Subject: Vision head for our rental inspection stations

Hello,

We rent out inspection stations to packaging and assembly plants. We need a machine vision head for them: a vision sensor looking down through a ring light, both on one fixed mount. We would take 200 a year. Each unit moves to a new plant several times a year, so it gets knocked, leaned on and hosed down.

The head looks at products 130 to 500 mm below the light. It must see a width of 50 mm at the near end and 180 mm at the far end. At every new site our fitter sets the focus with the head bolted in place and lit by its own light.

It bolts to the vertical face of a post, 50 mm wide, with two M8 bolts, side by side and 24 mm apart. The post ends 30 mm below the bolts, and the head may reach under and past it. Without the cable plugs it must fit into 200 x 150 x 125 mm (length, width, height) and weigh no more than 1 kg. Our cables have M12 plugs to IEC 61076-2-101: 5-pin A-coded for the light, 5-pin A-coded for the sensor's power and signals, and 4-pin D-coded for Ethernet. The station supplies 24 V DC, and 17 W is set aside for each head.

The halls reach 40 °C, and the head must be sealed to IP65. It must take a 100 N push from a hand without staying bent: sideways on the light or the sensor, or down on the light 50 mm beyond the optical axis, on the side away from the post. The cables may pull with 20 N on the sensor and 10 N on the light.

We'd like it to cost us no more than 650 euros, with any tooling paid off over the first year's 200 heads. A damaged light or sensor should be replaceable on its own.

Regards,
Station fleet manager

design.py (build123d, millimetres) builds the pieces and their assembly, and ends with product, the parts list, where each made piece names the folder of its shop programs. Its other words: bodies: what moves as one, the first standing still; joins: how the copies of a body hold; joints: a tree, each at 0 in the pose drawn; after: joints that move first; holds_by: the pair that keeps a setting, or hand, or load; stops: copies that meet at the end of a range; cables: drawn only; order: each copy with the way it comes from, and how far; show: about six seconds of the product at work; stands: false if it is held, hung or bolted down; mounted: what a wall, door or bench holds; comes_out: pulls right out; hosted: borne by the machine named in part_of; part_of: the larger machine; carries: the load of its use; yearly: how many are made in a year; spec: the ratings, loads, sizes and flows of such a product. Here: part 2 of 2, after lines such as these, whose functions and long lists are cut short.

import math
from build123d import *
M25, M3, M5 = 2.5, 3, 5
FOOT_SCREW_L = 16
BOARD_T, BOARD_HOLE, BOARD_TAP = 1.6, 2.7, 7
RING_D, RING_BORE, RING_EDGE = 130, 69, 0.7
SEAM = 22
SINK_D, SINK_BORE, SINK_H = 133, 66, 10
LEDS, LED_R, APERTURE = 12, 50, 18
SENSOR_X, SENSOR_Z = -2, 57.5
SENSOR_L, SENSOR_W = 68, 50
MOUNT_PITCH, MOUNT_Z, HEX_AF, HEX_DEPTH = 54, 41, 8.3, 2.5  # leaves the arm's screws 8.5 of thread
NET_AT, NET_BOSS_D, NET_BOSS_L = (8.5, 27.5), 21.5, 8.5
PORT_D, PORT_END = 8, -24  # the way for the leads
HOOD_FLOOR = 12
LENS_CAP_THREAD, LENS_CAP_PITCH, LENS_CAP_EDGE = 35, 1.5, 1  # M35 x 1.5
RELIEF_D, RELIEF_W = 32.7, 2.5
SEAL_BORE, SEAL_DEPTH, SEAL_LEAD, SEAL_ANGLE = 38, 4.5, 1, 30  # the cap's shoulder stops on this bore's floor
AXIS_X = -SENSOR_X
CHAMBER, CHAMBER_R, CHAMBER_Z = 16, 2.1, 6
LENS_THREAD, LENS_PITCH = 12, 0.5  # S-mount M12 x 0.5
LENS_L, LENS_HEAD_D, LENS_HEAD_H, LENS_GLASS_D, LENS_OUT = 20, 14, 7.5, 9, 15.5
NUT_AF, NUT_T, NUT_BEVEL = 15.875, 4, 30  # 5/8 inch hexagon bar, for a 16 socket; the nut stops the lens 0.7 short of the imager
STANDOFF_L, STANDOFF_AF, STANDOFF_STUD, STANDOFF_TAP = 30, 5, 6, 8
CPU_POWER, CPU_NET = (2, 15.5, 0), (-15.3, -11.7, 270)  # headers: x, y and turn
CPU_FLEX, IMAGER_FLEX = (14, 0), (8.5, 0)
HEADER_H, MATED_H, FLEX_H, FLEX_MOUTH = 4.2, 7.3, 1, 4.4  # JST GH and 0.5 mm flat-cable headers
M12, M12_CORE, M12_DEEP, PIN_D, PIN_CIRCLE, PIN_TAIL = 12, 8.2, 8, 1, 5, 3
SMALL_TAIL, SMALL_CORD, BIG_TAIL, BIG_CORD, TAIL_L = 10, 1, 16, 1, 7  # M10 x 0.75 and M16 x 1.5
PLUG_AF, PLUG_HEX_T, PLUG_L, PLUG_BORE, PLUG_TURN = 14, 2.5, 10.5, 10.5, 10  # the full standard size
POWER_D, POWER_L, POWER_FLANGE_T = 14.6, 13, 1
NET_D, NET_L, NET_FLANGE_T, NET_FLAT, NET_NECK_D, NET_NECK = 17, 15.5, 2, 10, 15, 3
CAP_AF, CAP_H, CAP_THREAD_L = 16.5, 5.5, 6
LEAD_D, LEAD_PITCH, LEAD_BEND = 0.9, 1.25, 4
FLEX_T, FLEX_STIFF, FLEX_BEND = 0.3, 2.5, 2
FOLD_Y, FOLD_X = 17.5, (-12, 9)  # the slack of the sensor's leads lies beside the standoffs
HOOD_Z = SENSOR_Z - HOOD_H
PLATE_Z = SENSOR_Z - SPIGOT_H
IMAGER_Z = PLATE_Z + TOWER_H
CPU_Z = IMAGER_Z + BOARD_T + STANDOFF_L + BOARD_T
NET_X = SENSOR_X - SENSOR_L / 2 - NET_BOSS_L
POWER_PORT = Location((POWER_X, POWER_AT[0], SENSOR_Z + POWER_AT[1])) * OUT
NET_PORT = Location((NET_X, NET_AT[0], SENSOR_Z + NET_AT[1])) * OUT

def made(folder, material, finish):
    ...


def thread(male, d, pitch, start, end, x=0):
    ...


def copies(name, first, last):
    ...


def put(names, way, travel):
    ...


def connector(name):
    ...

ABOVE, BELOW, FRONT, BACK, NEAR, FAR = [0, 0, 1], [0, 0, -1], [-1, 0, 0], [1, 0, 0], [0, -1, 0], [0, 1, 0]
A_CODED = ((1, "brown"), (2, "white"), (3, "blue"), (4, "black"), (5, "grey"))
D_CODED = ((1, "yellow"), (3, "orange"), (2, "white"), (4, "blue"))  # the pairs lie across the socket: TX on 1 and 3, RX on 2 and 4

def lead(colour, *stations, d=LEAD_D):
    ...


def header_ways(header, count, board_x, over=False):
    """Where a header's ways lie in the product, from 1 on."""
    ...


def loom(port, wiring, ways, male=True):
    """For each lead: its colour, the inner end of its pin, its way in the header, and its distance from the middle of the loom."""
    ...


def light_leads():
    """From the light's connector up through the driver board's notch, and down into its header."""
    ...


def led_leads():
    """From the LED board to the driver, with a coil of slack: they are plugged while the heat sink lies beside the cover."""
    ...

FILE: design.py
def power_leads():
    """From the sensor's lower connector to the processor board, in two folds: they are plugged while the camera lies beside the housing."""
    mouth, plug, (near, far) = CPU_Z - BOARD_T - HEADER_H, CPU_Z - BOARD_T - MATED_H, FOLD_X
    high, middle, low = (plug - k * LEAD_BEND for k in (1, 3, 5))
    leads = []
    for colour, end, (x, y), lane in loom(POWER_PORT, A_CODED, header_ways(CPU_POWER, 5, SENSOR_X, over=True)):
        side = -FOLD_Y - lane
        leads.append(lead(colour, (end, BACK), ((SENSOR_X + PORT_END, *end[1:]), BACK), ((near, side, low), BACK), ((far, side, low), BACK), ((far + LEAD_BEND, side, low + LEAD_BEND), ABOVE),
                          ((far, side, middle), FRONT), ((near, side, middle), FRONT), ((near - LEAD_BEND, side, middle + LEAD_BEND), ABOVE), ((near, side, high), BACK),
                          ((x - LEAD_BEND, (y + side) / 2, high), [LEAD_BEND, (y - side) / 2, 0]), ((x, y, plug), ABOVE), ((x, y, mouth), ABOVE)))
    return leads


def net_leads():
    """From the upper socket to the processor board, in a loop on the other side."""
    mouth, plug, (near, far) = CPU_Z - BOARD_T - HEADER_H, CPU_Z - BOARD_T - MATED_H, FOLD_X
    high, low = plug - LEAD_BEND, IMAGER_Z - LEAD_BEND
    leads = []
    for colour, end, (x, y), lane in loom(NET_PORT, D_CODED, header_ways(CPU_NET, 4, SENSOR_X, over=True), male=False):
        side = FOLD_Y + lane
        leads.append(lead(colour, (end, BACK), ((SENSOR_X + PORT_END, *end[1:]), BACK), ((near - LEAD_BEND, side, (high + low) / 2), [1, 0, -3]), ((near + 2 * LEAD_BEND, side, low), BACK),
                          ((far, side, low), BACK), ((far + LEAD_BEND, side, low + LEAD_BEND), ABOVE), ((far + LEAD_BEND, side, high - LEAD_BEND), ABOVE), ((far, side, high), FRONT),
                          ((near + LEAD_BEND, side, high), FRONT), ((x + LEAD_BEND, (y + side) / 2, high), [-LEAD_BEND, (y - side) / 2, 0]), ((x, y, plug), ABOVE), ((x, y, mouth), ABOVE)))
    return leads


def flat_cable():
    """20 ways at 0.5 mm, from the imager board up to the processor board."""
    low, high, mouth = IMAGER_Z + BOARD_T + FLEX_H, CPU_Z - BOARD_T - FLEX_H, SENSOR_X + CPU_FLEX[0] + FLEX_MOUTH
    rise = mouth + FLEX_STIFF + FLEX_BEND
    return lead("white", ((IMAGER_FLEX[0] + FLEX_MOUTH, 0, low), BACK), ((rise - FLEX_BEND, 0, low), BACK), ((rise, 0, low + FLEX_BEND), ABOVE),
                ((rise, 0, high - FLEX_BEND), ABOVE), ((rise - FLEX_BEND, 0, high), FRONT), ((mouth, 0, high), FRONT), d=FLEX_T)


LIGHT_PLUG = "circular connector M12 A, 5 pins, male, panel, front mount M10 x 0.75, with leads, 60 V, 4 A"
POWER_SOCKET = "circular connector M12 A, 5 pins, male, panel, front mount M10 x 0.75, round collar with 13 flats, with leads, 60 V, 4 A"
NET_SOCKET = "circular connector M12 D, 4 pins, female, panel, front mount M16 x 1.5, with leads, 250 V, 4 A"
LENS = "S-mount lens M12 x 0.5, f 12 mm, F2.8, for 1/3 inch"
BLACK_ANODISED = "#303134 anodised aluminium"
SPONGE = "foam"  # closed-cell silicone sponge
GAP_PAD = "silicone"  # soft, ceramic-filled and tacky, 3 W/m K
NUT_TURNS = 360 * (LENS_OUT - LENS_HEAD_H - NUT_T) / LENS_PITCH  # degrees from the lens plate to the lens's head
LENS_TURNS = 360 * (LENS_L - LENS_HEAD_H) / LENS_PITCH  # degrees for the whole length of the lens's thread, which takes it well clear of its mount, to be changed for another
LENS_CAP_TURNS = 360 * HOOD_FLOOR / LENS_CAP_PITCH  # degrees until it is clear of the hood

product = {
    "name": "Machine vision head: sensor on a mounting bracket over an LED ring light",
    "yearly": 200,
    "pieces": {
        "Bracket": made("bracket", "aluminium 5052-H32", "#b4b8d4 anodised aluminium"),
        "Heat sink": made("heat_sink", "aluminium 6061-T6", BLACK_ANODISED),
        "Light cover": made("light_cover", "aluminium 6061-T6", BLACK_ANODISED),
        "Light window": made("light_window", "acrylic", "clear"),
        "Outer gasket": made("outer_gasket", SPONGE, "black rubber"),
        "Inner gasket": made("inner_gasket", SPONGE, "black rubber"),
        "LED thermal pad": made("led_thermal_pad", GAP_PAD, "grey rubber"),
        "LED board": made("led_board", "FR4", "white plastic"),
        "Driver thermal pad": made("driver_thermal_pad", GAP_PAD, "grey rubber"),
        "Driver board": made("driver_board", "FR4", "green plastic"),
        "Sensor housing": made("sensor_housing", "aluminium 6061-T6", "#747778 paint"),
        "Sensor hood": {**made("sensor_hood", "ABS", "#08080c plastic"), "threads": [thread(False, LENS_CAP_THREAD, LENS_CAP_PITCH, SEAL_DEPTH, HOOD_FLOOR, AXIS_X)]},
        "Lens cap": {**made("lens_cap", "ABS", "#08080c plastic"), "threads": [thread(True, LENS_CAP_THREAD, LENS_CAP_PITCH, SEAL_DEPTH + RELIEF_W, HOOD_FLOOR)]},
        "Sensor window": made("sensor_window", "acrylic", "clear"),
        "Sensor gasket": made("sensor_gasket", SPONGE, "black rubber"),
        "Lens plate": {**made("lens_plate", "aluminium 6061-T6", BLACK_ANODISED), "threads": [thread(False, LENS_THREAD, LENS_PITCH, 0, CHAMBER_Z, AXIS_X)]},
        "Lock nut": {**made("lock_nut", "brass C360", "brass"), "threads": [thread(False, LENS_THREAD, LENS_PITCH, 0, NUT_T)]},
        "Imager board": made("imager_board", "FR4", "green plastic"),
        "Processor board": made("processor_board", "FR4", "green plastic"),
        "Processor thermal pad": made("processor_thermal_pad", GAP_PAD, "grey rubber"),
        "Light pipe": made("light_pipe", "acrylic", "clear"),
        "Top strip": made("top_strip", "PET", "#b0b0b0 plastic"),
        "Side panel": made("side_panel", "PET", "#080a12 plastic"),
        "LED lens": {"bought": "LED collimator lens 20 mm with holder and two locating pegs, 45 degrees", "material": "acrylic", "finish": "clear", "grams": 2.6},
        "Lens barrel": {"bought": LENS, "material": "aluminium", "finish": "black paint", "grams": 3, "threads": [thread(True, LENS_THREAD, LENS_PITCH, LENS_HEAD_H, LENS_L)]},
        "Lens glass": {"bought": LENS, "material": "glass", "finish": "clear", "grams": 2},
        "Light connector shell": {"bought": LIGHT_PLUG, "material": "brass, nickel plated", "finish": "nickel", "grams": 6,
                                  "hosted": True,  # only its M12 thread is the machine's: it takes the nut of the machine's cable
                                  "threads": [thread(True, SMALL_TAIL, 0.75, -TAIL_L, 0), thread(True, M12, 1, PLUG_HEX_T, PLUG_L)]},
        "Light connector insert": {"bought": LIGHT_PLUG, "material": "pa66", "finish": "black plastic", "grams": 1},
        "Light connector contacts": {"bought": LIGHT_PLUG, "material": "brass, gold plated", "finish": "gold", "grams": 0.6},
        "Power socket shell": {"bought": POWER_SOCKET, "material": "brass, nickel plated", "finish": "nickel", "grams": 7, "hosted": True,
                               "threads": [thread(True, SMALL_TAIL, 0.75, -TAIL_L, 0), thread(True, M12, 1, POWER_L - M12_DEEP, POWER_L)]},
        "Power socket insert": {"bought": POWER_SOCKET, "material": "pa66", "finish": "black plastic", "grams": 1.4},
        "Power socket contacts": {"bought": POWER_SOCKET, "material": "brass, gold plated", "finish": "gold", "grams": 0.6},
        "Ethernet socket shell": {"bought": NET_SOCKET, "material": "brass, nickel plated", "finish": "nickel", "grams": 22,
                                  "threads": [thread(True, BIG_TAIL, 1.5, -TAIL_L, 0), thread(False, M12, 1, NET_L - M12_DEEP, NET_L)]},
        "Ethernet socket insert": {"bought": NET_SOCKET, "material": "pa66", "finish": "black plastic", "grams": 1.4},
        "Ethernet socket contacts": {"bought": NET_SOCKET, "material": "brass, gold plated", "finish": "gold", "grams": 0.5},
        "Socket cap": {"bought": "screw cap for M12 x 1 sockets, hexagon head, IP67", "material": "pa66", "finish": "#08080c plastic", "grams": 1.7,
                       "threads": [thread(True, M12, 1, -CAP_THREAD_L, 0)]},
        "Small O-ring": {"bought": "ORING 10x1"},
        "Large O-ring": {"bought": "ORING 16x1"},
        "Lens cap O-ring": {"bought": "ORING 35.5x1.5"},
        "Hood sleeve": {"bought": "compression limiter for M2.5, 2.7 x 3.55 x 10, press-in, stainless", "material": "stainless steel 304", "finish": "stainless steel", "grams": 0.33},
        "Bracket screw": {"bought": "DIN 7984 low head socket screw M5x16, A2, with locking patch", "material": "stainless steel 304", "finish": "stainless steel", "grams": 3.4,
                          "threads": [thread(True, M5, 0.8, -FOOT_SCREW_L, 0)]},
        "Standoff": {"bought": "male-female hexagon standoff M2.5 x 30 + 6, 5 across flats, aluminium", "material": "aluminium", "finish": "aluminium", "grams": 1.7,
                     "threads": [thread(True, M25, 0.45, -STANDOFF_STUD, 0), thread(False, M25, 0.45, STANDOFF_L - STANDOFF_TAP, STANDOFF_L)]},
        "Cover screw": {"bought": "ISO4762 M3x10", "finish": "stainless steel"},
        "Lid screw": {"bought": "ISO10642 M3x8", "finish": "stainless steel"},
        "Board screw": {"bought": "ISO4762 M2.5x6", "finish": "stainless steel"},
        "Plate screw": {"bought": "ISO4762 M2.5x8", "finish": "stainless steel"},
        "Hood screw": {"bought": "ISO4762 M2.5x16", "finish": "stainless steel"},
    },
    "bodies": {"frame": ["Bracket-1"], "lens": ["Lens barrel-1", "Lens glass-1"], "lock nut": ["Lock nut-1"], "cap": ["Socket cap-1"],
               "lens cap": ["Lens cap-1", "Sensor window-1", "Lens cap O-ring-1"]},
    "joins": [
        ["Light window-1", "Light cover-1", "glue"],  # it lies dry on its seat, in an elastic bead round both edges
        *[[name, "LED board-1", "glue"] for name in copies("LED lens", 1, LEDS)],
        ["Sensor window-1", "Lens cap-1", "glue"],
        *[[name, "Sensor hood-1", "press"] for name in copies("Hood sleeve", 1, 4)],
        ["Driver thermal pad-1", "Light cover-1", "glue"], ["Processor thermal pad-1", "Processor board-1", "glue"],  # by their own tack
        *[[f"{name} {a}-1", f"{name} {b}-1", "press"] for name in ("Light connector", "Power socket", "Ethernet socket") for a, b in (("insert", "shell"), ("contacts", "insert"))],  # as sold
        ["Lens glass-1", "Lens barrel-1", "glue"],
        ["Light pipe-1", "Sensor housing-1", "glue"],
        ["Top strip-1", "Sensor housing-1", "glue"],
        *[[name, "Sensor housing-1", "glue"] for name in copies("Side panel", 1, 2)],
    ],
    # Focus is set by hand on the running head, under its own light: the knurled lens cap is unscrewed through the light's bore, a 16 socket frees
    # and tightens the lock nut, and the lens is turned by its head. It needs 0.3 to 0.9 of travel for objects 500 to 130 below the light.
    "joints": [
        {"name": "lens cap", "type": "screw", "on": "frame", "moves": "lens cap", "at": [0, 0, HOOD_Z], "axis": BELOW, "pitch": LENS_CAP_PITCH, "range": [0, LENS_CAP_TURNS], "comes_out": True},
        {"name": "focus", "type": "screw", "on": "frame", "moves": "lens", "at": [0, 0, PLATE_Z], "axis": BELOW, "pitch": LENS_PITCH, "range": [-NUT_TURNS, LENS_TURNS], "comes_out": True,
         "after": {"lens cap": LENS_CAP_TURNS, "lock": -NUT_TURNS}, "holds_by": ["Lock nut-1", "Lens plate-1"]},
        {"name": "lock", "type": "screw", "on": "lens", "moves": "lock nut", "at": [0, 0, PLATE_Z], "axis": ABOVE, "pitch": LENS_PITCH, "range": [-NUT_TURNS, 0], "after": {"lens cap": LENS_CAP_TURNS}},
        {"name": "cap", "type": "screw", "on": "frame", "moves": "cap", "at": [NET_X - NET_L, NET_AT[0], SENSOR_Z + NET_AT[1]], "axis": FRONT, "pitch": 1,
         "range": [0, 360 * CAP_THREAD_L], "comes_out": True},
    ],
    "stops": [{"joint": "focus", "at": -NUT_TURNS, "between": ["Lock nut-1", "Lens plate-1"]}, {"joint": "lock", "at": -NUT_TURNS, "between": ["Lock nut-1", "Lens barrel-1"]}],
    # Rails: 24 V from the machine's fused supply, 0.19 A to the light and 0.1 A to the sensor, each through its male M12 connector (pin 1 plus, pin 3 minus) and five leads.
    #   Light: the driver board makes 19.7 V and a 5 V reference; through three leads, each of its two current sinks draws 0.1 A from its own string of six LEDs.
    #   Pins 2 and 4 strobe it (NPN, and PNP from 5 V; each loaded with 5 mA), and pin 5 dims it (0 to 10 V for a tenth to all of the light; open for full light).
    #   Sensor: the processor board makes 3.3 V, 0.5 A; 0.1 A of it reaches the imager through the flat cable, with clock, control and data.
    #   Its firmware is no part of this design. Pin 2 is the trigger, and pins 4 and 5 are the strobe and result outputs (NPN, 0.1 A, clamped and short-circuit-proof);
    #   four leads carry Ethernet. There is no motor, brake or stop button.
    "cables": [*light_leads(), *led_leads(), *power_leads(), *net_leads(), flat_cable()],
    "order": [
        put("Light cover-1", ABOVE, 30),
        put("Light window-1", BELOW, 10),
        {"group": "light connector", "steps": [{"put": connector("Light connector")}, put("Small O-ring-1", BACK, 15)]},
        put("@light connector", FRONT, 15),
        put("Driver thermal pad-1", ABOVE, 25),
        put("Driver board-1", ABOVE, 25),
        put(copies("Board screw", 9, 10), ABOVE, 25),
        put(["Outer gasket-1", "Inner gasket-1"], ABOVE, 10),
        {"group": "lamp", "steps": [
            {"put": ["Heat sink-1"]},
            put("LED thermal pad-1", BELOW, 10),
            put("LED board-1", BELOW, 10),
            put(copies("Board screw", 1, 8), BELOW, 15),
            put(copies("LED lens", 1, LEDS), BELOW, 15)]},
        put("@lamp", ABOVE, 30),
        put(copies("Cover screw", 1, 4), ABOVE, 25),
        put(copies("Lid screw", 1, 2), ABOVE, 15),
        put("Bracket-1", ABOVE, 20),
        put(copies("Bracket screw", 1, 4), ABOVE, 25),
        {"group": "sensor", "steps": [
            {"put": ["Sensor housing-1"]},
            put("Light pipe-1", BELOW, 60),
            {"group": "power socket", "steps": [{"put": connector("Power socket")}, put("Small O-ring-2", BACK, 15)]},
            put("@power socket", FRONT, 15),
            {"group": "ethernet socket", "steps": [{"put": connector("Ethernet socket")}, put("Large O-ring-1", BACK, 15)]},
            put("@ethernet socket", FRONT, 15),
            {"group": "camera", "steps": [
                {"put": ["Lens plate-1"]},
                put("Imager board-1", ABOVE, 10),
                put(copies("Standoff", 1, 4), ABOVE, 15),
                put("Processor board-1", ABOVE, 10),
                put(copies("Board screw", 11, 14), ABOVE, 15),
                put("Processor thermal pad-1", ABOVE, 10)]},
            put("@camera", BELOW, 60),
            put(copies("Plate screw", 1, 4), BELOW, 15),
            {"group": "lens", "steps": [{"put": ["Lens barrel-1", "Lens glass-1"]}, put("Lock nut-1", ABOVE, 15)]},
            put("@lens", BELOW, 15),
            {"group": "hood", "steps": [{"put": ["Sensor hood-1"]}, put(copies("Hood sleeve", 1, 4), ABOVE, 15), put("Sensor gasket-1", ABOVE, 10)]},
            put("@hood", BELOW, 25),
            put(copies("Hood screw", 1, 4), BELOW, 30),
            put("Top strip-1", ABOVE, 15),
            put("Side panel-1", NEAR, 10),
            put("Side panel-2", FAR, 10),
            put("Socket cap-1", FRONT, 15)]},
        put("@sensor", NEAR, 60),
        put(copies("Bracket screw", 5, 6), FAR, 25),
        {"group": "lens cap", "steps": [{"put": ["Lens cap-1"]}, put("Sensor window-1", BELOW, 10), put("Lens cap O-ring-1", ABOVE, 15)]},
        put("@lens cap", BELOW, 55),
    ],
    "show": [
        {"move": {"lens cap": LENS_CAP_TURNS}, "seconds": 1.2},
        {"move": {"lock": -720}, "seconds": 0.6},
        {"move": {"focus": 540}, "seconds": 0.7},
        {"move": {"focus": 0}, "seconds": 0.7},
        {"move": {"lock": 0}, "seconds": 0.5},
        {"move": {"lens cap": 0}, "seconds": 1},
        {"move": {"cap": 360 * CAP_THREAD_L}, "seconds": 1},
        {"light": True, "seconds": 1.5},
    ],
    "stands": False,
    "part_of": "inspection machine",
    "mounted": ["Bracket-1"],
    "carries": [{"on": ["Sensor housing-1"], "newtons": 20}, {"on": ["Light connector shell-1"], "newtons": 10}],  # the pull of the machine's cables
    "spec": {
        "size": [178, 133, 111],
        "grams": 840,
        "volts": 24, "watts": 7, "ip": 65,
        "loads": [{"on": "Heat sink-1", "newtons": 100, "way": BELOW, "at": [LED_R, 0, SEAM + SINK_H]},  # a hand that leans on the light, or pushes it or the sensor
                  {"on": "Light cover-1", "newtons": 100, "way": FAR, "at": [0, -RING_D / 2, SEAM / 2]},
                  {"on": "Sensor housing-1", "newtons": 100, "way": FAR, "at": [0, -SENSOR_W / 2, SENSOR_Z + MOUNT_Z / 2]}],
        "mates": [["Bracket-1", "holes 24"], ["Light connector shell-1", "M12x1"], ["Power socket shell-1", "M12x1"], ["Ethernet socket shell-1", "M12x1"]],
    },
}
